**Kick-off: tracked carrier for supplies and casualties**

Our buyer equips supply and medical units and runs its own repair workshops. It needs an unarmed, battery-electric, remotely driven tracked carrier, so that nobody has to walk beside loads or stretchers in exposed country. Plan for 300 a year.

**Load and travel**
- Carries 300 kg, or one stretcher 580 mm wide and 2,290 mm long over its handles, with the poles supported over at least 1,600 mm.
- 7.8 km/h, and 20 km laden on one charge.
- Laden, it climbs and holds a 20% grade and turns on the spot on firm ground.
- Laden ground pressure 25 kPa at most.
- Between the tracks, a clear tunnel 700 mm wide and 250 mm high.

**Size**
- Loading height 460 mm at most.
- 1,500 mm wide and 2,000 mm long at most, closed up for travel; 1,050 mm high at most when packed for transport.
- The driver's forward view comes from at least 1.1 m above the ground.
- Empty mass 360 kg at most.

**Use and service**
- Works from -20 to 45 °C in rain, mud and dust.
- Loss of power or of the radio link stops it, and so can a person standing behind it.
- A dead machine can be freed and pushed without tools.
- The buyer's fitters change a track with hand tools and leave the electrics closed. They also want to swap a damaged side of the machine without scrapping the rest.

**Who makes it**
A small workshop that welds sheet and tube. It has no press tools for metal parts and doesn't cut gears, so those have to be stock items.

The designer's answer:

I start with weight. My first budget is 280 kg empty, but the frames I end up with bring my estimate to about 322 kg. I therefore size everything at 622 kg laden, or 6.1 kN.

**Where the batteries and motors can go**

The tunnel and the loading height fight each other. A deck at the 460 mm limit with 46 mm of structure, and a 175 mm battery pack under it, leaves 460 - 46 - 175 = 239 mm. That misses the 250 mm tunnel before the pack has a tray. Putting the deck on top of the equipment fails too, because the boxes over the tracks end at about 660 mm. So the deck hangs low between two track units, and each unit carries its own box with battery, controller and motor. The deck top comes to 416 mm.

I could weld all this into one hull. But then a bent side frame condemns the whole machine. Two complete units, bolted to the deck with 24 M10 flange bolts, can be swapped one at a time.

The rubber track is a stock item, 200 mm wide with 48 links of 72 mm. Counting only the 804 mm between the end road wheels, soft ground sees 6,100 / (2 x 0.2 x 0.804) = 19 kPa on average. By the same count a 150 mm track would give 25.3 kPa, over the limit.

**Getting power to the sprocket**

Twelve teeth move the track 864 mm a turn, so 7.8 km/h needs 150 rpm. The effective radius is 137.5 mm. On a 20% grade, gravity takes 1.20 kN and rolling resistance, at 8%, about 0.48 kN, which makes 1.68 x 137.5 / 2 = 115 N m per sprocket. A 2.5 kW motor at 3,000 rpm gives 8 N m; through 20:1 at 90% that is 143 N m continuous. Its peak of 14 N m makes 250 N m.

Turning on the spot is harder. With friction of 0.9 and the load spread evenly along the track, the turning moment is 0.9 x 6,100 x 0.804 / 4 = 1,100 N m. Over the 1.06 m gauge, plus rolling resistance, each sprocket needs about 177 N m. But on firm ground the load stands under the wheels, on average 268 mm from their middle. That makes 0.9 x 6,100 x 0.268 = 1,470 N m, or about 225 N m per sprocket. A peak of 220 N m would just miss it, so I ask for 250 N m, a tenth above the need. It lies over the rated torque and is short-time duty. The motor then draws about 61 x 250 / 143 = 107 A, so its controller is made for a peak of 120 A.

The idler hangs 10 mm clear of firm ground. At ground level, a forward load could press it down, and the need would rise further. The front road wheels carry more instead.

A motor and gearbox in line with the sprocket shaft would be simplest, but the motor, brake and reducer together are about 305 mm long. Inboard they would leave roughly 300 mm of tunnel; outboard they would make the machine some 1,820 mm wide. So the motor lies along the box, a bought 10:1 right-angle reducer turns the drive outward, and a 10B-1 chain brings it down 2:1 outside the track. At peak torque the chain pulls 250 / 0.0659 = 3.8 kN, against a breaking load of about 22 kN. The reducer has a 22 mm output shaft with a key, because a small chain wheel with a splined bore is no stock item. At peak the key is pressed with 125,000 / (11 x 22 x 2.5) = 207 MPa, against about 340 MPa of yield in C45.

That pull acts 31.5 mm outside the upright of the reducer's bracket, a moment of 120 N m. The 5 mm upright alone would survive, but it would lean about 1 degree and misalign the chain. Two gussets, 90 x 90 mm, stop that. Shims of 1 mm under the bracket set the chain's slack.

The 42CrMo4 drive shaft is 35 mm across. The chain hangs 69 mm outside the nearer bearing's balls, which gives 260 N m of bending with 250 N m of torque, or about 81 MPa combined. Stock UCF207 flange units carry it. The sprocket is a laser-cut plate of wear steel on six screws, so a worn one comes off its hub.

**Wheels and frame**

Each track runs on four wheel stations without springs. Springs would ride better, but they need arms and pivots in the mud, and at this speed I accept the rubber alone. Crossing an edge, the machine may rest on two stations, 3.05 kN each. That is 1.5 kN per 6204 bearing, against a static rating of about 6.5 kN. Steering can push a track sideways with 0.9 x 3.05 = 2.7 kN, and I let one wheel take half of it. Its leverage adds 1.4 x 75 / 108 = 1.0 kN to a bearing, 2.5 kN in all, still well inside the rating.

The road wheels are twin discs either side of the track's guide horns. At 4,800 discs a year, a mould for PA6-GF30 is justified; the larger idler discs, 1,200 a year, get their own. The discs are bored after moulding and pressed onto turned aluminium hubs. The axles go up into open slots in the 4 mm S355 side plates, so the weight bears on the closed end of each slot. The idler slides 60 mm: 8 mm to take up wear and 52 mm to slacken the track, so that its 27 mm horns can be levered over.

An endless track can only come off sideways if nothing closes the frame outside it. I weld the inner rail, its legs and both side plates into one frame, and make the outer rail, legs and chain case a second one that bolts on. The box stands on brackets welded to the inner rail, so it stays put when the outer frame leaves.

The boxes are 2 mm 5052 sheet, laser cut, folded and welded. Steel of the same gauge would add about 27 kg in tubs and lids alone, most of what is left under the mass limit. A bulkhead separates the sealed electrics from a vented motor bay. The controller sits through that wall with its fins in the fan's air.

**Deck and stretcher**

Payload rests between the tracks but is held up at their centres, 530 mm from the middle. Spread over the deck, it bends the cross members by 1,475 x (0.530 - 0.1845) = 510 N m in all. If one 60 x 40 x 2 tube took everything, doubled for a bump, it would see about 200 MPa, so I use S355.

The deck, 1,358 mm long, is too short for a stretcher. The end gates therefore fold down onto channel stops and lengthen it to 1,827 mm. Straight poles would bear only on the hinge tubes, 1,394 mm apart, and pass about 6 mm over the gates' end rails, so a 6 mm bar is welded along each rail. Spring bolts hold the gates upright. Lashing bars lie sunk in the outer stringers.

**Power, stopping and the view**

Twenty kilometres take 2.6 hours. At an assumed mean of 1,650 W that is 4.29 kWh. Two 51.2 V, 45 Ah packs hold 4.61 kWh, one in each box, so no battery cable crosses the deck. Only a thin cable for CAN and the right contactor's coil does, through steel conduits and a gutter.

Both contactor coils run through a latching stop button in the left rear wall. When the contactors drop, the spring brakes close: 12 N m x 20 = 240 N m at each sprocket, or 3.5 kN of hold in all. A knob behind each box frees its brake in eight turns.

The camera hangs under a head on a folding 30 x 40 mm tube. A spring plunger locks the mast and a cam lever takes out the play.

**Building it**

Weldments are coated first. Wheels, shaft, box and gear motor go into the inner frame, then the track, outer frame, chain and covers. The gates are hung, both units are bolted to the deck, and the rest of the electronics and the wiring follow. The batteries go in last, under their own lids.

**Check against the brief**

- Payload 300 kg: to be tested; the least margin I find is in the inner legs. If one pair took the whole payload, doubled for a bump, each leg would see 2,950 x 130 / 1,220 mm³ = 314 MPa in bending, against 355 MPa of yield. The deck's own weight comes on top, and two 11 mm bolt holes weaken each leg's web, while the outer frame, left out here, takes a share. The leg has to be worked out with all three before release, and made thicker if it fails. A loaded rough-ground run is still to be done.
- Stretcher: missed until its end supports are shown to be strong enough. It fits the 738 mm between the gate cheeks, and its poles are supported over 1,394 + 2 x 205.5 = 1,805 mm. Whether the gates and their stops can carry a casualty has to be worked out before release; the model has no strengthening for it yet. It overhangs and must be strapped down.
- Speed: met, 7.8 km/h at 150 rpm.
- Range: to be tested. The packs hold only 7% more than the estimate, and charging stops at 95%, which leaves 4.38 kWh, 2% more, so soft ground or cold could use up the margin. If the measured draw is higher than I assume, the packs must grow.
- Grade: met, 115 N m against 143 N m; the brakes hold 3.5 kN against 1.2 kN.
- Turning on the spot: met for short turns only, about 225 N m per sprocket on firm ground against a peak of 250 N m.
- Ground pressure: met as a mean, 19 kPa, but missed under the front wheels, because the deck's middle lies 163 mm ahead of the wheels' middle. If the empty machine balances over its wheels, the laden weight sits 163 x 300 / 622 = 79 mm forward, and the front edge sees 19 x (1 + 6 x 79 / 804) = 30 kPa. Unless the buyer says that the limit is for the mean, the deck must move back or the wheels forward.
- Tunnel: met, 785 x 296 mm.
- Loading height: met, 418 mm over the hinge sleeves.
- Width: met, 1,351 mm over the bolt heads. Length: met, about 1,750 mm with the gates up, from the front gate's latch ramps to the rear flaps.
- Transport height: met, about 916 mm with the mast folded.
- View: met, 1,232 mm.
- Mass: met on an estimate of 322 kg, 42 kg over my own budget; to be weighed.
- Weather and temperature: to be tested. The packs heat themselves, but the motor bay breathes dust. Motor and brake have no protection class in their specification yet and need one that suits it.
- Stopping: provided for; power and radio loss are to be tested with the tracks off the ground.
- Pushing a dead machine: the brakes are freed without tools. The force to push it, about 0.5 kN laden on the flat plus the drag of the gears, is to be tested.
- Track change: met in layout. Fenders, chain cover, chain and chain wheel come off first, then nine fasteners free the outer frame. The electrics stay closed behind the bulkhead. The time is to be tested.
- Swapping a side: met, twelve bolts, the link's plug and three cable ties.
- 300 a year without metal press tools or gear cutting: met. The gears and both chain wheels are stock items.

design.py (build123d, millimetres) builds the pieces and their assembly, and ends with product, the parts list, where each made piece names the folder of its shop programs. Part 1 of 5:

FILE: design.py
"""Tracked cargo and casualty carrier: two self-contained track units bolted to an open deck. It drives toward -y."""
import math

from build123d import *


# u is the distance outward from the middle of a track; s is -1 for the left unit and 1 for the right one.
SIDES = LEFT, RIGHT = -1, 1
X, Y, Z = Vector(1, 0, 0), Vector(0, 1, 0), Vector(0, 0, 1)
CLEAR = {3: 3.4, 4: 4.5, 5: 5.5, 6: 6.6, 8: 9, 10: 11, 12: 13.5, 16: 16.3, 22: 22.3}  # ISO 273; panel holes for M16 and M22
WIDE = {4: 5.5, 5: 7, 6: 8, 8: 10.5, 10: 12.5}  # screw holes across bends and welds
CLINCH = {4: (5.4, 7.9, 2), 5: (6.4, 8.7, 2), 6: (8.7, 11, 4)}  # shank, body, height
CLOSED_NUT = {5: (6, 10.3, 6.2), 6: (7.8, 13.4, 6.9)}  # barrel, height, end of the thread
STANDOFF_D, STANDOFF_H, RIVET_NUT, SEAL_WASHER, SPACER_D = 4.2, 12, (5, 7, 9), (8.7, 16, 1), {5: 10, 6: 12}

# Tracks
HALF_GAUGE, TRACK_W, TRACK_PITCH, TRACK_LINKS, TEETH = 530, 200, 72, 48, 12
RUN_R, CARCASS, TREAD = 125, 21, 37.5  # the end wheels' radius; the track's thickness without and with its lugs
CORD = TEETH * TRACK_PITCH / math.tau - RUN_R
IDLER_Y, IDLER_Z, DRIVE_Y, DRIVE_Z = -648, RUN_R + TREAD + 10, 635, 258  # the idler stays 10 clear of firm ground
LUG_ROOT, LUG_TOP, LUG_BEVEL, WINDOW = 38, 29, 4, (28, 34)
HORN_GAP, HORN_W, HORN_H = 23, 76, 27  # the track floats 4 each way on its sprocket

# Wheels
ROAD_D, ROAD_YS = 150, (-374, -106, 162, 430)
ROAD_Z = TREAD + ROAD_D / 2 - 1  # the wheels sink a little into the rubber
DISC_U, DISC_W, DISC_WALL, DISC_RIB, DRAFT = 40, 24, 4, 2.6, 1
ROAD = dict(d=ROAD_D, boss=DISC_U, ribs=12, seat=55, bearing=(20, 47, 14), seal=28, end=75.2)  # bearing 6204
IDLER = dict(d=2 * RUN_R, boss=20, ribs=16, seat=60, bearing=(25, 52, 15), seal=32, end=79)  # bearing 6205
HUB_END, CLIP_T, CLIP_GROOVE, AXLE_TAP = 5, 2, (3, 2.15), (10, 22, 27)  # groove to DIN 471
CLIP_U, LIP_SEAL_W, SEAL_SLEEVE_U = DISC_U + DISC_W, 7, 61  # seal seats to DIN 3760
AXLE_FLATS, AXLE_FLAT_U, AXLE_PLAY = 14, 71.2, 0.2  # each axle's bolts draw the plates in by this play
AXLE_WASHER = (10.5, 28, 4)
BEARING_GRIP = 0.035  # P7 seats: the turning outer rings stay tight when the aluminium hubs are warm

# Track frames
PLATE_T, PLATE_U, PLATE_Z = 4, 76, (150, 257)
TUBE_W, TUBE_H, TUBE_WALL, TUBE_R = 25, 50, 1.5, 3
FRAME_U, FRAME_Z = 137.5, 460
RAIL_U, RAIL_Z, UNDER_Z = FRAME_U - TUBE_W / 2, FRAME_Z - TUBE_H / 2, FRAME_Z - TUBE_H
LEG_YS, LEG_W, LEG_FOOT_Z, LEG_WEB_Z = (-598, -104, 390), 64, 184, 225
INNER_LEG_T, INNER_RAIL_WALL, LEG_T, CASE_T = 4, 2, 2, 3  # the inner legs and rails carry the deck
FOOT_BOLT_Z, SPACER_Z, SPACER_YS, MUD_WINDOW, MUD_WINDOW_YS = 209, 228, (-430, -150, 345), (164, 60), (-310, 34, 226)
LOBE_ROOT, LOBE_BLEND, MUD_WINDOW_Z = 60, 50, 211  # the road wheels' lobes blend into the deeper chord under the windows
CASE_W, CASE_U, CASE_Z, CASE_BOLTS = 166, 107, DRIVE_Z - 82, [(-30, 78), (30, 78)]
LEG_STUDS, FRAME_BOLTS = [(y, FOOT_BOLT_Z) for y in LEG_YS], [(DRIVE_Y + y, DRIVE_Z + z) for y, z in CASE_BOLTS]
CASE_SCREW_U, CASE_SCREW_ZS, CASE_SPACER = 127, (-62, 125), (22, 4, CASE_U - PLATE_U)
RAIL_Y0, RAIL_Y1 = LEG_YS[0] - LEG_W / 2, DRIVE_Y + CASE_W / 2
TRANSOM_U, TRANSOM_W, TRANSOM_YS, BOX_SCREW_U = FRAME_U - TUBE_W, 36, (-490, 200), 95
TIE_LUG, RAIL_SLEEVE = (TRANSOM_W - 2 * LEG_T, 20, 8), (16, 3, TUBE_W)
SHELF_T, SHELF_Y, SHELF_TONGUE, SHELF_BOLT_Y, SHELF_LUG_Y = 8, (40, 82), 72, 54, 66
TRANSOM_BOLT_Z, SHELF_LUG_Z = (FRAME_Z - t - TIE_LUG[1] / 2 for t in (LEG_T, SHELF_T))
GEAR_BOLTS, GEAR_JACKS = ([(u, k * SHELF_BOLT_Y) for u in us for k in SIDES] for us in ((-72.5, 68), (-50, 48)))
ARM_SLOPE, FRONT_ARM, REAR_ARM, CAP_T = 3, 242, 141, 2
THIN, FENDER_TAIL, LIP_BACK, LIP_H = 1.5, 68, 4, 38
FLAP_W, FLAP_H, FLAP_T, STRIP_H, RIVET_DROP, RIVET_XS = 224, 114, 4, 24, 23, (-100, -50, 0, 50, 100)

# Tensioner: most of its travel slackens the track, so that the guide horns lift over the idler
TAKE_UP, SLACKEN, BLOCK_Y, BLOCK_H, BLOCK_T, BLOCK_GROOVE, BRIDGE = 8, 52, (-14, 32), 20, 25, (AXLE_FLATS + 0.2, 4), (46, 15, 8)
SCREW_PITCH, SCREW_L, SCREW_U, SCREW_LUG = 1.75, 90, 92, (28, 25, 15)
SCREW_LUG_Y = IDLER_Y + BLOCK_Y[1] + SLACKEN

# Drive
SHAFT_D, HUB_SEAT, SHAFT_U, KEYWAY, MOTOR_SHAFT_D = 35, 36, (-78, 126), 3.3, 19
WHEEL_U, WHEEL_L, WHEEL_HUB, PINION_U, PINION_L, PINION_HUB = 94.5, 32, 90, 96.5, 30, 47  # stock chain wheels
BUSH_D, BUSH_TAPER, BUSH_SCREWS = 70, 4, [(0, -34), (0, 34)]  # taper bush 2012
PINION_BORE, PINION_KEY, PINION_TAP = 22, (6, 28, 13.5, 13.8), (8, 19, 22)  # DIN 6885 A: width, length, tops of key and keyway from the shaft's middle
PINION_END = PINION_U + PINION_L - 0.5
HUB_KEY, WHEEL_KEY, WHEEL_KEY_U = (10, 8, 45, 5), (10, 8, 28, 5), 109  # DIN 6885 A: width, height, length, seat depth
UCF_BOLT, UCF_FLANGE, UCF_L, UCF_SCREW = 46, 15, 44.4, 39.5  # flange bearing UCF207
SPROCKET_T, SPROCKET_TIP_R, SPROCKET_PCD, HUB_D, HUB_FLANGE = 15, 148, 78, 55, (100, 10)
HUB_HALF = PLATE_U - PLATE_T - UCF_L - 0.3
CHAIN_PITCH, CHAIN_ROLLER, CHAIN_LINKS, BIG_TEETH, SMALL_TEETH, CHAIN_U = 15.875, 10.16, 58, 26, 13, 122  # ISO 606 10B-1
CHAIN_WAY, CHAIN_WAY_LAND, CHAIN_COVER_PLAY = (120, 150), 22, 0.3  # the box's wall is open beside the chain, for an ISO 606 connecting link
CHAIN_WAY_SCREWS = [(k * 50, CHAIN_WAY[1] + CHAIN_WAY_LAND / 2) for k in SIDES]
GEAR_Z, GEAR_RATIO, GEAR_FACE_U, GEAR_BOLT, GEAR_INPUT, GEAR_PILOT = 561.5, 10, 88, 35, 85, 60
BRACKET_T, BRACKET_W, GUSSET_T, GUSSET_Y, SHIM_T = 5, 144, 3, 66.5, 1
GUSSET_L, GUSSET_H = 90, 90  # the bracket's gussets reach up beside the reducer's flange
MOTOR_L, MOTOR_FLANGE, MOTOR_BOLT, MOTOR_LEAD, MOTOR_LEAD_XS = 170, 10, 46, (90, 70), (-30, -15, 0, 15, 30)

# Deck and gates
DECK_Z, STRINGER_W, STRINGER_H, STRINGER_XS, SHEET = 416, 60, 31, (-339, -113, 113, 339), 2
DECK_X = STRINGER_XS[-1] + STRINGER_W / 2
PANEL_XS = [(a + b) / 2 for a, b in zip(STRINGER_XS, STRINGER_XS[1:])]
GATE_YS, HINGE_Z, DECK_GAP = (-832, 562), 401.5, 18
DECK_L, DECK_Y = GATE_YS[1] - GATE_YS[0] - 2 * DECK_GAP, sum(GATE_YS) / 2
BEAM_W, BEAM_H, BEAM_WALL, BEAM_Z = 60, 40, 2, 390
PAD_T, PAD_Z = 5, (296, 450)
PAD_X = HALF_GAUGE - FRAME_U - PAD_T
PAD_BOLT_Y, PAD_BOLT_ZS = 14, (312, RAIL_Z)
KNEE_L, KNEE_Y = 86, BEAM_W / 2 - TUBE_R - PLATE_T / 2  # a knee stands under each side wall of the cross member
FLOOR_SLOT, FLOOR_SLOT_X, FLOOR_SLOT_PITCH, FLOOR_RIB_H, DRAIN_X = (50, 12), 40, 40, 25, 290
FLOOR_BAYS = [(DECK_Y - DECK_L / 2 + TUBE_H, LEG_YS[0] - BEAM_W / 2), *[(a + BEAM_W / 2, b - BEAM_W / 2) for a, b in zip(LEG_YS, LEG_YS[1:])]]
LASHING_BAR, LASHING_YS, LASHING_DROP, LASHING_WINDOW = (10, 0, STRINGER_W), (-490, 0, 290), 15, (36, 56)
LUG_X, LUG_DROP = 26, 24
GATE_W, GATE_H, GATE_TUBE, HINGE_TUBE, SLEEVE = 740, 205.5, (22, 1.5), (26.9, 2.3), (32, 2, 66)
UPRIGHT_X, UPRIGHT_W, UPRIGHT_Y = 335, 60, (-11, 16.5)
ROD_D, ROD_Y, ROD_ZS, PICKET_X = 6, 3, (64, 134), 222
GATE_RAIL_Y, ROD_L, PICKET_L = UPRIGHT_Y[1] - SHEET - GATE_TUBE[0] / 2, 2 * UPRIGHT_X + UPRIGHT_W, 82
LATCH_Y, LATCH_Z, LATCH_NOSE, LATCH_STEM, LATCH_TRAVEL, LATCH_SPRING = 1, 91, 12, 7, 11, (11.8, 1, 34)
HANDLE_L, HANDLE_HUB, HANDLE_BAR, HANDLE_BORE, HANDLE_PIN = 24, 12, (10, 44), (6, 14), 2.5
LATCH_REST, REST_DROP = (ROD_D, 0, HANDLE_L - HANDLE_BAR[0] + LATCH_TRAVEL - 0.5), 17  # a quarter turn parks the drawn handle on it
CHEEK_T, RAMP, HINGE_SHIM, STOP_PIN, STOP_PIN_AT = 5, (32, 20), 0.5, (10, 0, 20), (UPRIGHT_Y[0] - 5, 60)
STOP_T, STOP_W, STOP_H, STOP_Y = 3, 72, 28, (-110, 45)
HINGE_X, PLUG_D = DECK_X - HINGE_SHIM, 22

# The link between the boxes goes down through the inner rails, clear of the tracks, and crosses behind the middle cross member
LINK_U, LINK_Y, LINK_CABLE, BOSS_T = -123, -52, 6.1, 10
CONDUIT, CONDUIT_R, CONDUIT_TAIL = (14, 1.5), 36, 14
GUTTER_L, GUTTER_Y, GUTTER_LIP, GUTTER_TIES, GUTTER_GAP = 690, (-30, 15), 8, (270, 180, 90), 8

# Boxes; heights count from the top of the frame
BOX_U, BOX_Y0, BOX_Y1, BOX_H, RIM, SEAL_GAP, SEAL_T = 136, -555, RAIL_Y1 - 1, 196, 20, 2, 3
SPACER_GRIP = 0.5  # the gaskets hold the spacers that limit their squeeze to a third
LID_Z, LID_SKIRT, LID_PLAY, SPLIT_Y = BOX_H + SEAL_GAP + SHEET, 22, 0.5, -120
LID_SCREW_U, FRONT_LID_YS, REAR_LID_YS = 125, (-520, -335, -150), (-95, 122, 256, 480, 685)
CROSS_SCREW_X, SPLIT_SCREW_Y = 42, 9  # screws in rim bar and bulkhead hold the lids down where they have no skirt
RIM_SCREWS = [(k * LID_SCREW_U, y) for y in FRONT_LID_YS + REAR_LID_YS for k in SIDES]
SPLIT_SCREWS = [(k * CROSS_SCREW_X, SPLIT_Y + i * SPLIT_SCREW_Y) for i in SIDES for k in SIDES]
BULKHEAD_SCREWS = [(k * CROSS_SCREW_X, REAR_LID_YS[2]) for k in SIDES]
LID_SCREWS = RIM_SCREWS + SPLIT_SCREWS + BULKHEAD_SCREWS
FRONT_LID_SCREWS, REAR_LID_SCREWS = ([(x, y) for x, y in LID_SCREWS if k * (y - SPLIT_Y) > 0] for k in SIDES)
COVER_W, COVER_Z, COVER_SCREWS = 262, (6, 157), [(k * 112, z) for k in SIDES for z in (28, 124)]
COVER_T, COVER_LAND = 4, 8  # a stiff cover on a narrow gasket keeps the squeeze between its screws
HATCH, HATCH_Z = (190, 100), 80
RIB_YS, RIB, VENT_Y, VENT_Z = (173, 414), (20, 170, 4), 533, 85
BULKHEAD_Y, GROMMET_Z, PHASE_XS, SENSOR_X, SPARE_X, BREATHER_X = 268, 170, (-28, 0, 28), 58, 86, -112
GROMMET_XS = (*PHASE_XS, SENSOR_X, -SENSOR_X, SPARE_X, -SPARE_X)
REAR_FITTING_XS, REAR_FITTING_Z, TIE_YS, TIE_Z = (104, 60), 158, (20, 100, 190, 375, 490, 590), 150
RELEASE_U, RELEASE_L, RELEASE_TRAVEL, RELEASE_PITCH, RELEASE_NUT, GUIDE_Y = -88, 390, 10, 1.25, (8, 11, 15), 385
BRAKE_PIVOT, BRAKE_LEVER_T = 29, 6
RELEASE_Y, RELEASE_Z = DRIVE_Y - GEAR_INPUT - MOTOR_L - BRAKE_PIVOT + BRAKE_LEVER_T / 2 + 1, GEAR_Z - FRAME_Z
ISOLATOR_Y, CHARGE_Y, PANEL_Z, ISOLATOR_D, ISOLATOR_L, ISOLATOR_SCREW, ISOLATOR_STUD = 75, -60, 130, 56, 45, 39, 16
POCKET_Y, POCKET_H, POCKET_D = (-84, 130), 88, 24  # isolator and charge socket don't stand out of the wall
FAN, FAN_T, FAN_AT, FAN_SCREW, LOUVRE = 80, 25, (318, 90), 35.75, (60, 4, 7)  # slots to ISO 13857: length, width, pitch
BATTERY, BATTERY_Y, BATTERY_Z = (170, 380, 175), -340, 5
PACK_PLUG_Y, PACK_PLUG_Z, PACK_PLUG_X = 90, 151, 47  # the plugs lie in a recess of the pack, under the battery lid
STRAP_W, STRAP_T, STRAP_YS, STRAP_Z, MAT_T = 25, 6, (-450, -295), 170, 4.5  # the straps squeeze the foam mat by a third
STRAP_ROD_U, STRAP_ROD_L = 101, 190

# Electrics on the equipment plates
TRAY_T, TRAY_X, TRAY_Y, UNIT_FLANGE = 3, 108, (-112, 182), 4
BEARER_T, BEARER_W, BEARER_YS = 10, 16, (-70, 174)
TRAY_Z, TRAY_SCREWS = SHEET + BEARER_T + TRAY_T, [(k * 100, y) for k in SIDES for y in BEARER_YS]
FUSE_Y, FUSE_STUD, FUSE_H, FUSE_SCREWS = 25, 25, 28, [(0, -46), (0, 46)]
CONTACTOR_Y, CONTACTOR_STUD, CONTACTOR_SCREWS = 113, 15, [(-34, 0), (34, 0)]
COIL_SOCKET_Z, AUX_SOCKET_Z, CONTACTOR_D = 22, 40, 54
CONTACTOR_H, CONTROLLER, CONTROLLER_Z, CONTROLLER_FINS = 56, (150, 100, 44), 76, 47
CONTROLLER_SCREWS = [(i * 85, k * 50) for i in SIDES for k in SIDES]
CONTROLLER_STUDS = {"B+": (-60, -2), "B-": (10, -34), **{phase: (x, 34) for phase, x in zip("UVW", PHASE_XS)}}
CONTROL_SOCKET, PACK_SOCKET, STOP_SOCKET = (56, 16), (-60, -34), (-56, 28)  # on the controller's front
SENSOR_SOCKET, FAN_SOCKET = (SENSOR_X, 38), (-66, 26)  # on its top
CHARGE_FUSE_AT, DIODE_AT, DIODE_SCREWS, DIODE_STUD, DIODE_H = (60, -94), (-60, -94), [(-26, 0), (26, 0)], 10, 18
BOARD, BOARD_AT, BOARD_SCREWS = (70, 120, 1.6), (72, 5), [(i * 30, k * 55) for i in SIDES for k in SIDES]
BOARD_Z = TRAY_Z - TRAY_T + STANDOFF_H
CONVERTER_AT, CONVERTER_SCREWS = (-70, -20), [(-31, 0), (31, 0)]
AUX_FUSE_AT, AUX_FUSE_SCREWS = (-85, 135), [(-16, 0), (16, 0)]
RADIO_AT, RADIO_SCREWS, RADIO_H = (76, 120), [(0, -39), (0, 39)], 24
RADIO_SMAS, RADIO_SOCKET = [(20, 18), (0, 18), (-20, 18)], (12, -22)

# Mast and what stands round it on the left lid
MAST_Y, PIVOT_Z, MAST_W, MAST_D, MAST_TAIL, MAST_TOP, MAST_PLUG = 115, 322, 30, 40, 57, 499, 22
FOOT_W, FOOT_H, FOOT_L, FOOT_T, LUG_T, FRICTION_T = 142, 130, 70, 4, 3, 2
CAM_X, CAM_R, MAST_PLATE_T = -37, 12, 5
FOOT_GUSSET_X, DOUBLER_T, DOUBLER_Y = 42, 5, (-20, 130)
PLUNGER_Z, PLUNGER_PIN, PLUNGER_STROKE, PLUNGER_THREAD, PLUNGER_NUT = -38, 8, 8, 12, 8
MAST_BUSH, MAST_CABLE = (12, 1.8, MAST_W), 5
FOOT_SCREWS = [(k * 55, y) for k in SIDES for y in (45, 78)]
SKIRT_SCREW_Y, SKIRT_SCREW_Z = -30, 184  # goes in first and draws the lid, the aerials' ground plane, against the box
HOOD_AT, HOOD, HOOD_GLAND = (-87, 58), (32, 88, 64), (-8, 15)
GUARD_X, GUARD_Y, GUARD_TOP_Y, GUARD_H = (46, 134), (-80, 110), 60, 174
AERIAL_AT, PUCKS = (90, -45), [(28, -80), (-18, -80)]
HEAD_W, HEAD_Y, HEAD_H, HEAD_GAP, EAVE = 113, (-100, 90), 96, 14, 16
HEAD_SCREWS = [(i * 29, k * 16) for i in SIDES for k in SIDES]
ROOF_SCREWS = [(k * 40, y) for k in SIDES for y in (HEAD_Y[0] + 12, HEAD_Y[1] - 12)]
VISOR_W, VISOR_Z, STUB_AT, ROOF_CAP_AT, FACE_CAP_AT = 57, 84, (-14, -45), (27, -68), (-44, 62)
GIMBAL_Y, TILT_DROP, GIMBAL_SCREWS = -60, 54, [(i * 24, k * 16) for i in SIDES for k in SIDES]
VIDEO_Y, VIDEO_H, VIDEO_SCREWS, VIDEO_SMA, VIDEO_SOCKET, GIMBAL_SOCKET = 52, 22, [(-28, 0), (28, 0)], (-15, 13), (-2, 8), (24, 8)
GIMBAL_BOSS, HEAD_DRAINS = 12, [(k * 44, y) for k in SIDES for y in (HEAD_Y[0] + 13, HEAD_Y[1] - 13)]


# Features that many pieces share. Each works on the part that is being built.

def square(a, b=None):
    return [(i * a, k * (b or a)) for i in SIDES for k in SIDES]


def shifted(points, by):
    return [(by[0] + x, by[1] + y) for x, y in points]


def polar(r, degrees):
    return r * math.cos(math.radians(degrees)), r * math.sin(math.radians(degrees))


def outline(plane, points, radius=0):
    with BuildSketch(plane) as sketch:
        Polygon(*points, align=None)
        if radius:
            fillet(sketch.vertices(), radius)
    return sketch.sketch


def slab(plane, points, start, end, radius=0, mode=Mode.ADD):
    """A polygon with rounded corners, between two levels over the plane."""
    extrude(outline(plane.offset(start), points, radius), end - start, dir=plane.z_dir, mode=mode)


def block(x, y, z, radius=0, mode=Mode.ADD, plane=Plane.XY):
    slab(plane, [(x[0], y[0]), (x[1], y[0]), (x[1], y[1]), (x[0], y[1])], *z, radius, mode)


def about(size, middle=0):
    return middle - size / 2, middle + size / 2


def rounds(points, d, span, plane=Plane.XY, mode=Mode.ADD):
    with BuildSketch(plane.offset(span[0])) as sketch:
        with Locations(*points):
            Circle(d / 2)
    extrude(sketch.sketch, span[1] - span[0], dir=plane.z_dir, mode=mode)


def holes(points, d, span=(-2000, 2000), plane=Plane.XY):
    rounds(points, d, span, plane, Mode.SUBTRACT)


def slots(points, length, width, span=(-2000, 2000), plane=Plane.XY, turn=0, mode=Mode.SUBTRACT):
    with BuildSketch(plane.offset(span[0])) as sketch:
        with Locations(*points):
            SlotOverall(length, width, rotation=turn)
    extrude(sketch.sketch, span[1] - span[0], dir=plane.z_dir, mode=mode)


def turned(profile, mode=Mode.ADD):
    """A profile of (diameter, z) revolved about z."""
    revolve(outline(Plane.XZ, [(d / 2, z) for d, z in profile]), Axis.Z, mode=mode)


def hexagon(flats, span, mode=Mode.ADD, middle=(0, 0)):
    slab(Plane(origin=middle), [polar(flats / math.sqrt(3), 60 * k) for k in range(6)], *span, mode=mode)


def folded(plane, path, t, span, radius=1):
    """Sheet that lies to the left of the path, bent at each corner with an inside radius of so many thicknesses."""
    path = [Vector(p) for p in path]
    ways = [(b - a).normalized() for a, b in zip(path, path[1:])]
    pairs = list(zip([ways[0], *ways], [*ways, ways[-1]]))
    beside = [p + Z.cross(a + b) * (t / (1 + a.dot(b))) for p, (a, b) in zip(path, pairs)]
    with BuildSketch(plane.offset(span[0])) as sketch:
        Polygon(*path, *beside[::-1], align=None)
        for p, q, (a, b) in list(zip(path, beside, pairs))[1:-1]:
            inner, outer = (q, p) if a.cross(b).Z > 0 else (p, q)
            fillet(sketch.vertices().sort_by_distance(inner)[0], radius * t)
            fillet(sketch.vertices().sort_by_distance(outer)[0], (radius + 1) * t)
    extrude(sketch.sketch, span[1] - span[0], dir=plane.z_dir)


def box_section(plane, w, h, wall, span, middle=(0, 0)):
    block(about(w, middle[0]), about(h, middle[1]), span, TUBE_R, plane=plane)
    block(about(w - 2 * wall, middle[0]), about(h - 2 * wall, middle[1]), span, TUBE_R - wall, Mode.SUBTRACT, plane)


def keyed_bore(d, key_w, key_top):
    """A bore with a DIN 6885 keyway toward +x."""
    holes(MIDDLE, d)
    block((0, key_top), about(key_w), about(400), mode=Mode.SUBTRACT)


def terminals(points, d, z):
    """Studs with their nuts, which stand clear by the room of the cable lugs."""
    rounds(points, d, (z, z + 6 + d))
    for point in points:
        hexagon(HEX[d][0], (z + 5, z + 5 + 0.8 * d), middle=point)


MIDDLE = [(0, 0)]
SIDE = Plane.YZ  # y and z; its levels are x
END = Plane.XZ  # x and z; its levels are -y


def along_y(y0, y1):
    return -y1, -y0


# Standard parts

HEX = {4: (7, 2.8, 3.2, 5), 6: (10, 4, 5.2, 0), 8: (13, 5.3, 6.8, 9.2), 10: (16, 6.4, 8.4, 11.4), 12: (18, 7.5, 10.8, 14.4)}  # flats, head, nut, lock nut
BUTTON = {3: (5.7, 1.65, 2), 4: (7.6, 2.2, 2.5), 5: (9.5, 2.75, 3), 6: (10.5, 3.3, 4)}  # head, height, key
FLANGE_HEAD = {8: (13, 8.1, 18), 10: (15, 9.2, 22.3)}  # DIN 6921: flats, height, flange
GLAND = {12: (8, 15, 12, 16.8, 22), 16: (11, 19, 15.2, 21.3, 25)}  # bore, flats, neck, cap, height


def shank(d, length):
    turned([(0, 0), (d, 0), (d, 0.6 - length), (d - 1.2, -length), (0, -length)])


def hex_head(flats, h):
    turned([(0, 0), (flats, 0), (1.16 * flats, flats / 16), (1.16 * flats, h - flats / 16), (flats, h), (0, h)])
    hexagon(flats, (0, h), Mode.INTERSECT)


def make_hex_bolt(d, length):
    with BuildPart() as bolt:
        hex_head(*HEX[d][:2])
        shank(d, length)
    return bolt.part


def flange_head(d, h):
    flats, _, flange = FLANGE_HEAD[d]
    hex_head(flats, h)
    turned([(0, 0), (flange, 0), (flange, 0.15 * d), (flats - 1, 0.35 * d), (0, 0.35 * d)])


def make_flange_bolt(d, length):
    with BuildPart() as bolt:
        flange_head(d, FLANGE_HEAD[d][1])
        shank(d, length)
    return bolt.part


def make_flange_nut(d, h):
    with BuildPart() as nut:
        flange_head(d, h)
        holes(MIDDLE, d)
    return nut.part


def make_threaded_rod(d, length):
    with BuildPart() as rod:
        shank(d, length)
    return rod.part


def make_cap_screw(length):
    with BuildPart() as screw:
        turned([(0, 0), (13, 0), (13, 7.2), (11.6, 8), (0, 8)])
        hexagon(6, (3.6, 8), Mode.SUBTRACT)
        shank(8, length)
    return screw.part


def make_button_screw(d, length, flange=0):
    head, h, key = BUTTON[d]
    with BuildPart() as screw:
        with BuildSketch(Plane.XZ):
            with BuildLine():
                Polyline((0.6 * key, h), (0, h), (0, 0), (head / 2, 0), (head / 2, 0.15 * h))
                RadiusArc((0.6 * key, h), (head / 2, 0.15 * h), head / 2)
            make_face()
        revolve(axis=Axis.Z)
        if flange:
            rounds(MIDDLE, flange, (0, 1.2))
        hexagon(key, (0.4 * h, h), Mode.SUBTRACT)
        shank(d, length)
    return screw.part


def make_set_screw(d, length):
    with BuildPart() as screw:
        shank(d, length)
        hexagon(d / 2, (-0.39 * length, 0), Mode.SUBTRACT)
    return screw.part


def make_nut(d, flats, h):
    with BuildPart() as nut:
        hex_head(flats, h)
        holes(MIDDLE, d)
    return nut.part


def make_lock_nut(d):
    flats, _, h, top = HEX[d]
    with BuildPart() as nut:
        hex_head(flats, h)
        turned([(0, h), (0.94 * flats, h), (0.8 * flats, top), (0, top)])
        holes(MIDDLE, d)
    return nut.part


def make_wing_nut():
    with BuildPart() as nut:
        turned([(0, 0), (10, 0), (8, 6.5), (0, 6.5)])
        for k in SIDES:
            slab(END, [(k * 3, 2), (k * 9.5, 6), (k * 12.5, 11.5), (k * 8.5, 13), (k * 3, 6)], -1, 1)
        holes(MIDDLE, 5)
    return nut.part


def make_ring(bore, outside, length):
    with BuildPart() as ring:
        rounds(MIDDLE, outside, (0, length))
        holes(MIDDLE, bore)
    return ring.part


def make_clinch_nut(d):
    neck, body, h = CLINCH[d]
    with BuildPart() as nut:
        turned([(d, -0.9), (neck, -0.9), (neck, 0), (body, 0), (body, h), (d, h)])
    return nut.part


def make_closed_nut(d):
    (neck, body, h), (barrel, top, depth) = CLINCH[d], CLOSED_NUT[d]
    with BuildPart() as nut:
        turned([(d, -0.9), (neck, -0.9), (neck, 0), (body, 0), (body, h), (barrel, h), (barrel, top), (0, top), (0, depth + 1), (d, depth)])
    return nut.part


def make_rivet(grip):
    with BuildPart() as rivet:
        with BuildSketch(Plane.XZ):
            with BuildLine():
                Polyline((3.5, 0), (2, 0), (2, -grip), (3.5, -grip))
                RadiusArc((3.5, -grip), (0, -grip - 2.4), 3.8)
                Line((0, -grip - 2.4), (0, 2.4))
                RadiusArc((0, 2.4), (3.5, 0), 3.8)
            make_face()
        revolve(axis=Axis.Z)
    return rivet.part


def make_inner_ring(wheel):
    bore, _, width = wheel["bearing"]
    with BuildPart() as ring:
        turned([(bore, 0.5), (bore + 1, 0), (bore + 8.6, 0), (bore + 8.6, width), (bore + 1, width), (bore, width - 0.5)])
    return ring.part


def make_outer_ring(wheel):
    bore, outside, width = wheel["bearing"]
    with BuildPart() as ring:
        turned([(outside, 0.3), (outside - 0.6, 0), (bore + 8.7, 0), (bore + 8.7, width), (outside - 0.6, width), (outside, width - 0.3)])
    return ring.part


def make_lip_seal(wheel):
    """Sealing lip and dust lip, with grease between them."""
    shaft, outside = wheel["seal"], wheel["bearing"][1]
    with BuildPart() as seal:
        turned([(outside, 0.6), (outside - 1.2, 0), (outside - 4, 0), (outside - 4, 4.5), (shaft + 6, 4.5), (shaft + 6, 0.5), (shaft + 2, 0.5), (shaft, 1.5), (shaft, 2),
                (shaft + 2.4, 4.5), (shaft, LIP_SEAL_W - 0.5), (shaft, LIP_SEAL_W), (outside, LIP_SEAL_W)])
    return seal.part


def make_circlip(wheel):
    bore = wheel["seat"] - CLIP_GROOVE[0]
    with BuildPart() as clip:
        rounds([(-1, 0)], bore + 11, (0, CLIP_T))
        block((bore / 2 - 2, bore / 2 + 7), about(16), (0, CLIP_T), 2)
        holes(MIDDLE, bore)
        holes([(bore / 2 + 3, k * 5) for k in SIDES], 2.5)
        block((0, bore), about(3), (0, CLIP_T), mode=Mode.SUBTRACT)
    return clip.part


def make_key(size):
    width, height, length, _ = size
    with BuildPart() as key:
        slots(MIDDLE, length, width, (0, height), mode=Mode.ADD)
    return key.part


def make_tie_mount():
    with BuildPart() as mount:
        block(about(19), about(19), (0, 1.5), 2)
        block(about(9), about(6), (0, 4.6))
        block(about(5), about(8), (1.5, 3.3), mode=Mode.SUBTRACT)
    return mount.part


def make_gland(d, cable):
    bore, flats, neck, cap, h = GLAND[d]
    with BuildPart() as gland:
        turned([(bore, -8), (d, -8), (d, 3), (neck, 3.5), (neck, 5.5), (cap, 5.5), (cap, h - 6), (neck, h), (bore, h), (cable, h - 4), (cable, h - 10), (bore, h - 10)])
        hexagon(flats, (0, 3.5))
        holes(MIDDLE, bore, (0, 3.5))
    return gland.part


def make_grommet(wall, bore=8):
    with BuildPart() as grommet:
        turned([(bore, -2), (16, -2), (19.5, 0), (CLEAR[16], 0), (CLEAR[16], wall), (19.5, wall), (16, wall + 2), (bore, wall + 2)])
    return grommet.part


# Running gear

def wraps(wheels, more=0):
    """A band round wheels (y, z, radius), anticlockwise: the centre, radius, and first and last angle of each arc."""
    leaves = [math.degrees(math.atan2(b[1] - a[1], b[0] - a[0]) - math.acos((a[2] - b[2]) / math.dist(a[:2], b[:2]))) for a, b in zip(wheels, wheels[1:] + wheels[:1])]
    return [(Vector(y, z), r + more, leaves[k - 1], leaves[k - 1] + (leaves[k] - leaves[k - 1]) % 360) for k, (y, z, r) in enumerate(wheels)]


def band(wheels, inside, outside, span):
    with BuildSketch(SIDE.offset(span[0])) as sketch:
        for more, mode in ((outside, Mode.ADD), (inside, Mode.SUBTRACT)):
            with BuildLine():
                arcs = [CenterArc(centre, r, first, last - first) for centre, r, first, last in wraps(wheels, more)]
                for k, arc in enumerate(arcs):
                    Line(arcs[k - 1] @ 1, arc @ 0)
            make_face(mode=mode)
    extrude(sketch.sketch, span[1] - span[0], dir=X)


def links(wheels, more, count, phase=0):
    """Even steps along a band, from the bottom of its first wheel; the z of each place points outward."""
    arcs = wraps(wheels, more)
    straights = [(b[0] + polar(b[1], b[2]) - a[0] - polar(a[1], a[3])).length for a, b in zip(arcs, arcs[1:] + arcs[:1])]
    bends = [math.radians(last - first) * r for _, r, first, last in arcs]
    length, start, places = sum(straights + bends), math.radians((-90 - arcs[0][2]) % 360) * arcs[0][1], []
    for k in range(count):
        run = (start + (k + phase) * length / count) % length
        for (centre, r, first, _), bend, straight in zip(arcs, bends, straights):
            if 0 <= run < bend + straight:
                places.append(Pos(0, centre.X, centre.Y) * Rot(first - 90 + math.degrees(min(run, bend) / r), 0, 0) * Pos(0, min(bend - run, 0), r))
            run -= bend + straight
    return places


def make_track():
    wheels = [(DRIVE_Y, DRIVE_Z, RUN_R), (IDLER_Y, IDLER_Z, RUN_R), *[(y, TREAD + ROAD_D / 2, ROAD_D / 2) for y in ROAD_YS[::3]]]
    with BuildPart() as link:
        with BuildSketch(Plane.XY.offset(CARCASS - CORD - 3)):
            Rectangle(TRACK_W - 1, LUG_ROOT)
        with BuildSketch(Plane.XY.offset(TREAD - CORD)):
            Rectangle(TRACK_W - 2 * LUG_BEVEL, LUG_TOP)
        loft()
        with BuildSketch(Plane.XY.offset(2 - CORD)):
            with GridLocations((HORN_W + HORN_GAP) / 2, 0, 2, 1):
                Rectangle((HORN_W - HORN_GAP) / 2, 32)
        extrude(amount=-HORN_H - 2, taper=10)
    with BuildPart() as track:
        band(wheels, 0, CARCASS, about(TRACK_W))
        with Locations(*links(wheels, CORD, TRACK_LINKS)):
            Box(*WINDOW, 40, mode=Mode.SUBTRACT)
        with Locations(*links(wheels, CORD, TRACK_LINKS, 0.5)):
            add(link.part)
        block(about(2 * TRACK_W), (ROAD_YS[0] - ROAD_D, ROAD_YS[-1] + ROAD_D), (-5, 0), mode=Mode.SUBTRACT)  # the ground flattens the lugs under the end wheels
    return track.part


def make_wheel_disc(wheel):
    """Moulded: hub and rim, a web in the parting plane, and ribs on both sides. Inside the horns' reach, the idler's ribs deepen toward a long hub."""
    d, seat, half, web = wheel["d"], wheel["seat"], DISC_W / 2, DISC_WALL / 2
    deep, lean = DISC_U + half - wheel["boss"], 2 * math.tan(math.radians(DRAFT))
    hub, rim = seat - 0.6 + 2 * DISC_WALL - deep * lean, d - 2 * DISC_WALL

    def face(boss, k):
        corners = [(seat, boss - 0.5), (seat + 1, boss), (hub, boss), (hub + boss * lean, web), (rim - half * lean, web), (rim, half), (d - 2, half), (d - half * lean, half - 1)]
        return [(across / 2, k * z) for across, z in corners[::k]]

    with BuildPart() as disc:
        with BuildSketch() as ribs:
            with PolarLocations((hub + rim) / 4, wheel["ribs"], 180 / wheel["ribs"]):
                Rectangle((rim - hub) / 2 + 2, DISC_RIB)
        extrude(ribs.sketch, half - 1, taper=DRAFT)
        extrude(ribs.sketch, 1 - deep, taper=DRAFT)
        if deep > half:
            turned([(hub + 8, 1 - deep), (d - 2 * HORN_H - 4, 1 - half), (d, 1 - half), (d, 1 - deep)], Mode.SUBTRACT)
        with BuildSketch(Plane.XZ) as section:
            Polygon(*face(half, 1), (d / 2, 0), *face(deep, -1), align=None)
            fillet([corner for corner in section.vertices() if math.isclose(abs(corner.Y), web)], 1)
        revolve(section.sketch, Axis.Z)
    return disc.part


def symmetric(half):
    """A turned profile that is the same at both ends."""
    return [*half, *[(d, -z) for d, z in half[::-1]]]


def bearing_u(wheel):
    return SEAL_SLEEVE_U - wheel["bearing"][2]


def make_wheel_hub(wheel):
    """The outer rings are pressed in until the inner rings meet the axle's shoulders; the hub's own stand 0.2 back."""
    outside, floor = wheel["bearing"][1], bearing_u(wheel) - 0.2
    seat, bore = wheel["seat"] + 0.2, outside - BEARING_GRIP
    root, groove, end = wheel["seat"] - CLIP_GROOVE[0], CLIP_U + CLIP_GROOVE[1], CLIP_U + HUB_END
    with BuildPart() as hub:
        turned(symmetric([(wheel["seat"] + 5, wheel["boss"]), (seat, wheel["boss"]), (seat, CLIP_U), (root, CLIP_U), (root, groove), (seat, groove),
                          (seat, end - 0.8), (seat - 1.6, end), (bore + 1.6, end), (bore, end - 0.8), (bore, floor), (outside - 5, floor)]))
    return hub.part


def tapped_end(d, thread, drilled, z, way):
    core = {8: 6.8, 10: 8.5}[d]
    turned([(0, z), (d, z), (d, z + way * thread), (core, z + way * thread), (core, z + way * drilled), (0, z + way * (drilled + 0.3 * core))], Mode.SUBTRACT)


def make_axle(wheel):
    """The standing inner rings slide on. The flats lie in the slots of the side plates."""
    bore, shoulder, end = wheel["bearing"][0], bearing_u(wheel), wheel["end"]
    seat = bore - 0.02
    with BuildPart() as axle:
        turned(symmetric([(bore + 5, shoulder), (seat, shoulder), (seat, end - 0.5), (seat - 1, end), (0, end)]))
        for k in SIDES:
            tapped_end(*AXLE_TAP, k * end, -k)
            for i in SIDES:
                block(sorted((i * AXLE_FLATS / 2, i * bore)), about(bore), sorted((k * AXLE_FLAT_U, k * end)), mode=Mode.SUBTRACT)
    return axle.part


def make_seal_sleeve(wheel):
    """Clamps the inner ring; the seal's lips run on it."""
    bore, outside, length = wheel["bearing"][0] + 0.1, wheel["seal"], PLATE_U - PLATE_T - AXLE_PLAY - SEAL_SLEEVE_U
    with BuildPart() as sleeve:
        turned([(bore, 0), (outside - 0.6, 0), (outside, 0.3), (outside, length - 1.5), (outside - 1, length), (bore, length)])
    return sleeve.part


def make_slide_block():
    """Its groove sits on the axle's flats. The idler's bolt clamps the side plate between it and the seal sleeve; the tension screw bears on its tail."""
    with BuildPart() as slide:
        block(about(BLOCK_T), BLOCK_Y, about(BLOCK_H))
        block(about(2 * BLOCK_GROOVE[1], -BLOCK_T / 2), BLOCK_Y, about(BLOCK_GROOVE[0]), mode=Mode.SUBTRACT)
        holes(MIDDLE, 10.5, plane=SIDE)
    return slide.part


def make_tension_lug():
    """Its origin is on the screw, where the slide block stops."""
    reach, h, t = SCREW_LUG
    with BuildPart() as lug:
        block((PLATE_U - SCREW_U, PLATE_U - SCREW_U + reach), about(h), (0, t))
        holes(MIDDLE, 12)
    return lug.part


def make_slot_bridge():
    """Ties the jaws of the idler's slot; the axle's end passes under it."""
    span, h, t = BRIDGE
    with BuildPart() as bridge:
        block(about(span), (0, h), (-t, 0), plane=SIDE)
        chamfer(bridge.edges().filter_by(Axis.X).group_by(Axis.Z)[-1], 8)
        block(about(AXLE_FLATS + 2), about(2 * BLOCK_GROOVE[1]), (-t, 0), 1.5, Mode.SUBTRACT, SIDE)
    return bridge.part


# Track frames

def make_side_plate():
    """Its origin is on the ground, under the middle of the unit."""
    (low, top), drive, slot = PLATE_Z, (DRIVE_Y, DRIVE_Z), AXLE_FLATS / 2 + 0.2
    nose = [(IDLER_Y - 22, top), (IDLER_Y - 47, top - 25), (IDLER_Y - 47, IDLER_Z - 28), (SCREW_LUG_Y, IDLER_Z - 28), (SCREW_LUG_Y + 40, low)]
    lobes = [point for y in ROAD_YS for point in ((y - LOBE_ROOT, low), (y - 22, ROAD_Z - 22), (y + 22, ROAD_Z - 22), (y + LOBE_ROOT, low))]
    roots = [(y, z) for y, z in lobes if z == low]
    tail = [*shifted([(-80, -82), (60, -82), (88, -54), (88, 72), (64, 94), (-90, 94)], drive), (DRIVE_Y - 180, top)]
    with BuildPart() as plate:
        with BuildSketch(SIDE) as blank:
            Polygon(*nose, *lobes, *tail, align=None)
            for corner in nose + lobes + tail:
                fillet(blank.vertices().sort_by_distance(corner)[0], LOBE_BLEND if corner in roots else 10)
        extrude(blank.sketch, PLATE_T / 2, both=True)
        slab(SIDE, shifted(symmetric([(-48, slot + 3), (-41, slot), (SLACKEN + 14, slot)]), (IDLER_Y, IDLER_Z)), *about(10), 1, Mode.SUBTRACT)
        with BuildSketch(SIDE) as dropouts:  # each road axle goes up into its slot and bears on the crown
            with Locations(*[(y, ROAD_Z) for y in ROAD_YS]):
                Circle(ROAD["bearing"][0] / 2)
                with GridLocations(2 * slot + 10, 0, 2, 1):
                    Rectangle(10, 30, mode=Mode.SUBTRACT)
                Polygon((-slot, 0), (-slot, -16), (-slot - 4, -23), (slot + 4, -23), (slot, -16), (slot, 0), align=None)
        extrude(dropouts.sketch, PLATE_T, both=True, mode=Mode.SUBTRACT)
        slots([(DRIVE_Y, DRIVE_Z - 60)], 160, 40, plane=SIDE, turn=90)
        slots([(y, MUD_WINDOW_Z) for y in MUD_WINDOW_YS], *MUD_WINDOW, plane=SIDE)
        slots([(DRIVE_Y - 140, (low + top) / 2)], 80, 50, plane=SIDE)
        slots([(SCREW_LUG_Y + 62, (low + top) / 2 + 6)], 84, 46, plane=SIDE)
        holes(LEG_STUDS, 10.2, plane=SIDE)  # plug welded flush, clear of the idler
        holes(FRAME_BOLTS, CLEAR[10], plane=SIDE)
        holes(shifted(square(UCF_BOLT), drive), CLEAR[12], plane=SIDE)
    return plate.part


def leg_channel(width, knee_z, web_z, foot_z, t=LEG_T):
    """A channel that hangs from the rail; below the track's upper run its flanges reach in to the side plate."""
    reach = FRAME_U - PLATE_U
    knee, web, foot = (z - UNDER_Z for z in (knee_z, web_z, foot_z))
    folded(Plane.XY, [(-reach, -width / 2), (0, -width / 2), (0, width / 2), (-reach, width / 2)], t, (foot, 0))
    slab(END, [(1, 0), (-TUBE_W, 0), (-TUBE_W, knee + 6), (-TUBE_W - 6, knee), (-reach, knee), (-reach, foot), (-16, foot), (-2 * t - 1, web), (1, web)], *about(2 * width), mode=Mode.INTERSECT)


def make_outer_leg():
    with BuildPart() as leg:
        leg_channel(LEG_W, PLATE_Z[1], LEG_WEB_Z, LEG_FOOT_Z)
    return leg.part


def make_inner_leg():
    with BuildPart() as leg:
        leg_channel(LEG_W, PLATE_Z[1], LEG_WEB_Z, LEG_FOOT_Z, INNER_LEG_T)
        holes([(k * PAD_BOLT_Y, PAD_BOLT_ZS[0] - UNDER_Z) for k in SIDES], CLEAR[10], plane=SIDE)
    return leg.part


def make_drive_leg():
    with BuildPart() as leg:
        leg_channel(CASE_W, DRIVE_Z + 68, CASE_Z + 10, CASE_Z)
        holes(shifted(square(UCF_BOLT), (0, DRIVE_Z - UNDER_Z)), 30, plane=SIDE)  # for the socket spanner
    return leg.part


def make_leg_foot():
    with BuildPart() as foot:
        block(about(LEG_W - 2 * LEG_T), about(46), (0, PLATE_T))
        holes(MIDDLE, WIDE[10])
    return foot.part


def make_chain_case():
    """Its origin is on the drive shaft, at the back of the web. The chain's pull seats the gear shelves in its notches."""
    depth, top = BOX_U - CASE_U, FRAME_Z - DRIVE_Z
    with BuildPart() as case:
        folded(Plane.XY, [(depth, CASE_W / 2), (0, CASE_W / 2), (0, -CASE_W / 2), (depth, -CASE_W / 2)], CASE_T, (CASE_Z - DRIVE_Z, top))
        for k in SIDES:
            block(about(10), sorted((k * (SHELF_Y[0] - 1), k * (SHELF_TONGUE + 1))), (top - SHELF_T, top), mode=Mode.SUBTRACT)
        holes(MIDDLE, WHEEL_HUB + 6, plane=SIDE)
        holes(CASE_BOLTS, WIDE[10], plane=SIDE)
        holes([(k * SHELF_LUG_Y, SHELF_LUG_Z - DRIVE_Z) for k in SIDES], WIDE[8], plane=SIDE)
        holes([(CASE_SCREW_U - CASE_U, z) for z in CASE_SCREW_ZS], RIVET_NUT[1], plane=END)
    return case.part


def make_case_floor():
    with BuildPart() as floor:
        block((0, BOX_U - CASE_U), about(CASE_W), (-CASE_T, 0))
        fillet(floor.edges().filter_by(Axis.Z).group_by(Axis.X)[0], 2 * CASE_T)
        holes([(CHAIN_U - CASE_U, 0)], 4)  # drain
    return floor.part


def make_case_seal():
    """A rubber lip that wipes the chain wheel's hub."""
    return make_ring(WHEEL_HUB - 0.6, WHEEL_HUB + 22, SHEET)


CHAIN_COVER_Z = CASE_Z - CASE_T - DRIVE_Z, FRAME_Z + CHAIN_WAY[1] + CHAIN_WAY_LAND - DRIVE_Z
CHAIN_COVER_HALF, CHAIN_COVER_SCREWS = CASE_W / 2 + CHAIN_COVER_PLAY + THIN, shifted(CHAIN_WAY_SCREWS, (0, FRAME_Z - DRIVE_Z))


def make_chain_cover():
    half = CHAIN_COVER_HALF
    with BuildPart() as cover:
        folded(Plane.XY, [(-20, -half), (THIN, -half), (THIN, half), (-20, half)], THIN, (CHAIN_COVER_Z[0], UNDER_Z - DRIVE_Z - 8))
        block((0, THIN), about(2 * half - 4 * THIN), CHAIN_COVER_Z)
        holes([(CASE_SCREW_U - BOX_U - SEAL_GAP, z) for z in CASE_SCREW_ZS], 6, plane=END)
        holes(CHAIN_COVER_SCREWS, WIDE[5], plane=SIDE)
    return cover.part


def make_case_gasket():
    low, high = CHAIN_COVER_Z
    with BuildPart() as gasket:
        block((low, high), about(CASE_W - 2), (0, SEAL_T), 2)
        block((low + 10, high - CHAIN_WAY_LAND), about(CASE_W - 22), (0, SEAL_T), 4, Mode.SUBTRACT)
        holes([(z, y) for y, z in CHAIN_COVER_SCREWS], SPACER_D[5] - SPACER_GRIP)
    return gasket.part


def make_tube(length, wall=TUBE_WALL):
    with BuildPart() as tube:
        box_section(END, TUBE_W, TUBE_H, wall, along_y(0, length))
        holes([(0, length / 2)], 6, (-TUBE_H, 0))  # vent and drain
    return tube.part


def make_inner_rail():
    with BuildPart() as rail:
        add(make_tube(RAIL_Y1 - RAIL_Y0, INNER_RAIL_WALL))
        holes([(y - RAIL_Y0 + k * PAD_BOLT_Y, 0) for y in LEG_YS for k in SIDES], PLUG_D + 0.1, plane=SIDE)
        holes([(0, LINK_Y - RAIL_Y0)], CONDUIT[0] + 0.2)
    return rail.part


def make_outer_rail():
    with BuildPart() as rail:
        add(make_tube(RAIL_Y1 - CASE_W - RAIL_Y0))
        holes([(y - RAIL_Y0, TRANSOM_BOLT_Z - RAIL_Z) for y in TRANSOM_YS], RAIL_SLEEVE[0] + 0.1, plane=SIDE)
    return rail.part


def make_link_conduit():
    d, wall = CONDUIT
    with BuildPart() as conduit:
        with BuildLine(Plane.XZ) as way:
            FilletPolyline((0, 0), (0, -TUBE_H - CONDUIT_R), (CONDUIT_R + CONDUIT_TAIL, -TUBE_H - CONDUIT_R), radius=CONDUIT_R)
        with BuildSketch() as section:
            Circle(d / 2)
            Circle(d / 2 - wall, mode=Mode.SUBTRACT)
        sweep(section.sketch, way.line)
    return conduit.part


def make_conduit_bush():
    d, wall = CONDUIT
    with BuildPart() as bush:
        turned([(9.6, -8), (d - 2 * wall, -8), (d - 2 * wall, 0), (d, 0), (d, 2), (11, 2), (9.6, 1)])
    return bush.part


def make_threaded_plug():
    with BuildPart() as plug:
        turned([(10, 0), (PLUG_D, 0), (PLUG_D, TUBE_W - 1), (PLUG_D - 2, TUBE_W), (10, TUBE_W)])
    return plug.part


def fender_screws(length):
    return 25, length - 35


def make_fender_arm(length):
    with BuildPart() as arm:
        box_section(END, TUBE_W, TUBE_H, TUBE_WALL, along_y(-5, length), (0, -TUBE_H / 2))
        split(bisect_by=Plane(origin=(0, 0, 0), z_dir=(0, *polar(1, ARM_SLOPE))))
        holes([(0, y) for y in fender_screws(length)], RIVET_NUT[1], (-5, 0))
    return arm.part


def make_arm_cap():
    with BuildPart() as cap:
        block(about(TUBE_W), about(TUBE_H), (0, CAP_T), TUBE_R)
    return cap.part


def make_transom():
    """Welded to the inner rail, it carries the box while the outer frame is off."""
    half, depth = TRANSOM_W / 2, LEG_T + TIE_LUG[1]
    with BuildPart() as transom:
        folded(SIDE, [(half, -depth), (half, 0), (-half, 0), (-half, -depth)], LEG_T, about(2 * TRANSOM_U))
        holes([(k * BOX_SCREW_U, 0) for k in SIDES], CLEAR[8])
    return transom.part


def make_frame_lug():
    """Under the outer end of a transom or gear shelf, tapped for the bolt of the outer frame."""
    w, h, t = TIE_LUG
    with BuildPart() as lug:
        block(about(w), about(h), (-t, 0), LEG_T)
        holes(MIDDLE, 8)
    return lug.part

def make_gear_shelf():
    near, far = SHELF_Y
    with BuildPart() as shelf:
        block((-TRANSOM_U, CASE_U), (near, far), about(SHELF_T))
        block((CASE_U, CASE_U + CASE_T), (near, SHELF_TONGUE), about(SHELF_T))
        holes(GEAR_BOLTS[1::2], 8)
    return shelf.part


def make_fender(length, tail):
    lip = length - LIP_BACK
    with BuildPart() as fender:
        folded(SIDE, [(lip, -LIP_H), (lip, THIN), (-tail, THIN)], THIN, about(FLAP_W))
        block(about(2 * FRAME_U), (-tail, lip - 4), (0, THIN), 2)
        holes([(k * RAIL_U, y) for k in SIDES for y in fender_screws(length)], WIDE[5])
        holes([(x, -RIVET_DROP) for x in RIVET_XS], 4.2, plane=END)
    return fender.part


def make_flap():
    with BuildPart() as flap:
        block(about(FLAP_W), (STRIP_H / 2 - FLAP_H, STRIP_H / 2), (0, FLAP_T), 2)
        holes([(x, 0) for x in RIVET_XS], 4.2)
    return flap.part


def make_flap_strip():
    with BuildPart() as strip:
        block(about(FLAP_W), about(STRIP_H), (0, SHEET), 2)
        holes([(x, 0) for x in RIVET_XS], 4.2)
    return strip.part


# Drive

def make_drive_shaft():
    """The sprocket's hub is pressed onto the middle seat."""
    start, end = SHAFT_U
    seat, press = SHAFT_D - 0.06, HUB_SEAT + 0.05
    with BuildPart() as shaft:
        turned([(0, start), (seat - 2, start), (seat, start + 1), *symmetric([(seat, -HUB_HALF), (press, 2 - HUB_HALF)]), (seat, end - 1), (seat - 2, end), (0, end)])
        for (width, _, length, depth), d, u in ((HUB_KEY, HUB_SEAT, 0), (WHEEL_KEY, SHAFT_D, WHEEL_KEY_U)):
            slots([(0, u)], length, width, (d / 2 - depth, d), SIDE, turn=90)
    return shaft.part


def sprocket_screws():
    return [polar(SPROCKET_PCD / 2, 30 + 60 * k) for k in range(6)]


def make_sprocket_hub():
    half, face = HUB_HALF, -SPROCKET_T / 2
    flange, back = HUB_FLANGE[0] - 2, face - HUB_FLANGE[1]
    with BuildPart() as hub:
        turned([(HUB_SEAT, 1 - half), (HUB_SEAT + 2, -half), (HUB_D - 2, -half), (HUB_D, 1 - half), (HUB_D, back), (flange, back), (flange, face), (HUB_D, face),
                (HUB_D, half - 1), (HUB_D - 2, half), (HUB_SEAT + 2, half), (HUB_SEAT, half - 1)])
        keyed_bore(HUB_SEAT, HUB_KEY[0], HUB_SEAT / 2 + KEYWAY)
        holes(sprocket_screws(), 8)
    return hub.part


def make_sprocket():
    with BuildPart() as sprocket:
        with BuildSketch():
            Circle(RUN_R)
            with PolarLocations(0, TEETH):
                Polygon((RUN_R - 4, -16), (SPROCKET_TIP_R, -6), (SPROCKET_TIP_R, 6), (RUN_R - 4, 16), align=None)
        extrude(amount=SPROCKET_T / 2, both=True)
        with BuildSketch() as windows:
            Circle(RUN_R - 14)
            Circle(HUB_FLANGE[0] / 2 + 2, mode=Mode.SUBTRACT)
            with PolarLocations(RUN_R / 2, 6, 30):
                Rectangle(RUN_R, 16, mode=Mode.SUBTRACT)
            fillet(windows.vertices(), 10)
        extrude(amount=SPROCKET_T / 2, both=True, mode=Mode.SUBTRACT)
        holes(MIDDLE, HUB_D + 0.3)
        holes(sprocket_screws(), CLEAR[8])
    return sprocket.part


def make_bearing_housing():
    with BuildPart() as housing:
        block(about(117), about(117), (0, UCF_FLANGE), 12)
        turned([(0, 0), (96, 0), (96, UCF_FLANGE), (88, 34), (0, 34)])
        turned([(0, 0), (47.1, 0), (47.1, 12.9), (58.1, 12.9), (58.1, 25.1), (47.1, 25.1), (47.1, 34), (0, 34)], Mode.SUBTRACT)
        holes(square(UCF_BOLT), 14)
    return housing.part


def make_bearing_insert():
    with BuildPart() as insert:
        turned([(SHAFT_D, 1.5), (47, 1.5), (47, 13), (58, 13), (58, 25), (47, 25), (47, UCF_L), (SHAFT_D, UCF_L)])
        holes([(0, UCF_SCREW)], 6, (0, 30), SIDE)
    return insert.part


def pitch_radius(teeth):
    return CHAIN_PITCH / 2 / math.sin(math.pi / teeth)


def chain_teeth(teeth, hub, length):
    """A tooth gap lies toward +x."""
    r, seat = pitch_radius(teeth), CHAIN_ROLLER / 2 + 0.05
    rounds(MIDDLE, 2 * r + 9, (length - 9, length))
    with BuildSketch() as gaps:
        with PolarLocations(r, teeth):
            Circle(seat)
            Polygon((-2.1, -4.6), (5, -7.8), (5, 7.8), (-2.1, 4.6), align=None)
    extrude(gaps.sketch, length, mode=Mode.SUBTRACT)
    rounds(MIDDLE, hub, (0, length))


def bush_cone(mode):
    """The bush's two screws are drawn as part of it"""
    turned([(0, 0), (BUSH_D - 2 * WHEEL_L * math.tan(math.radians(BUSH_TAPER)), 0), (BUSH_D, WHEEL_L), (0, WHEEL_L)], mode)
    rounds(BUSH_SCREWS, 11, (WHEEL_L - 22, WHEEL_L), mode=mode)


def make_chain_wheel():
    with BuildPart() as wheel:
        chain_teeth(BIG_TEETH, WHEEL_HUB, WHEEL_L)
        bush_cone(Mode.SUBTRACT)
    return wheel.part


def make_taper_bush():
    """A conical press fit: its screws draw it into the wheel, which closes it on the shaft."""
    with BuildPart() as bush:
        bush_cone(Mode.ADD)
        keyed_bore(SHAFT_D - 0.09, WHEEL_KEY[0], SHAFT_D / 2 + KEYWAY)
        block((-BUSH_D, 0), about(2), (0, WHEEL_L), mode=Mode.SUBTRACT)
        for screw in BUSH_SCREWS:
            hexagon(5.5, (WHEEL_L - 6, WHEEL_L), Mode.SUBTRACT, screw)
    return bush.part
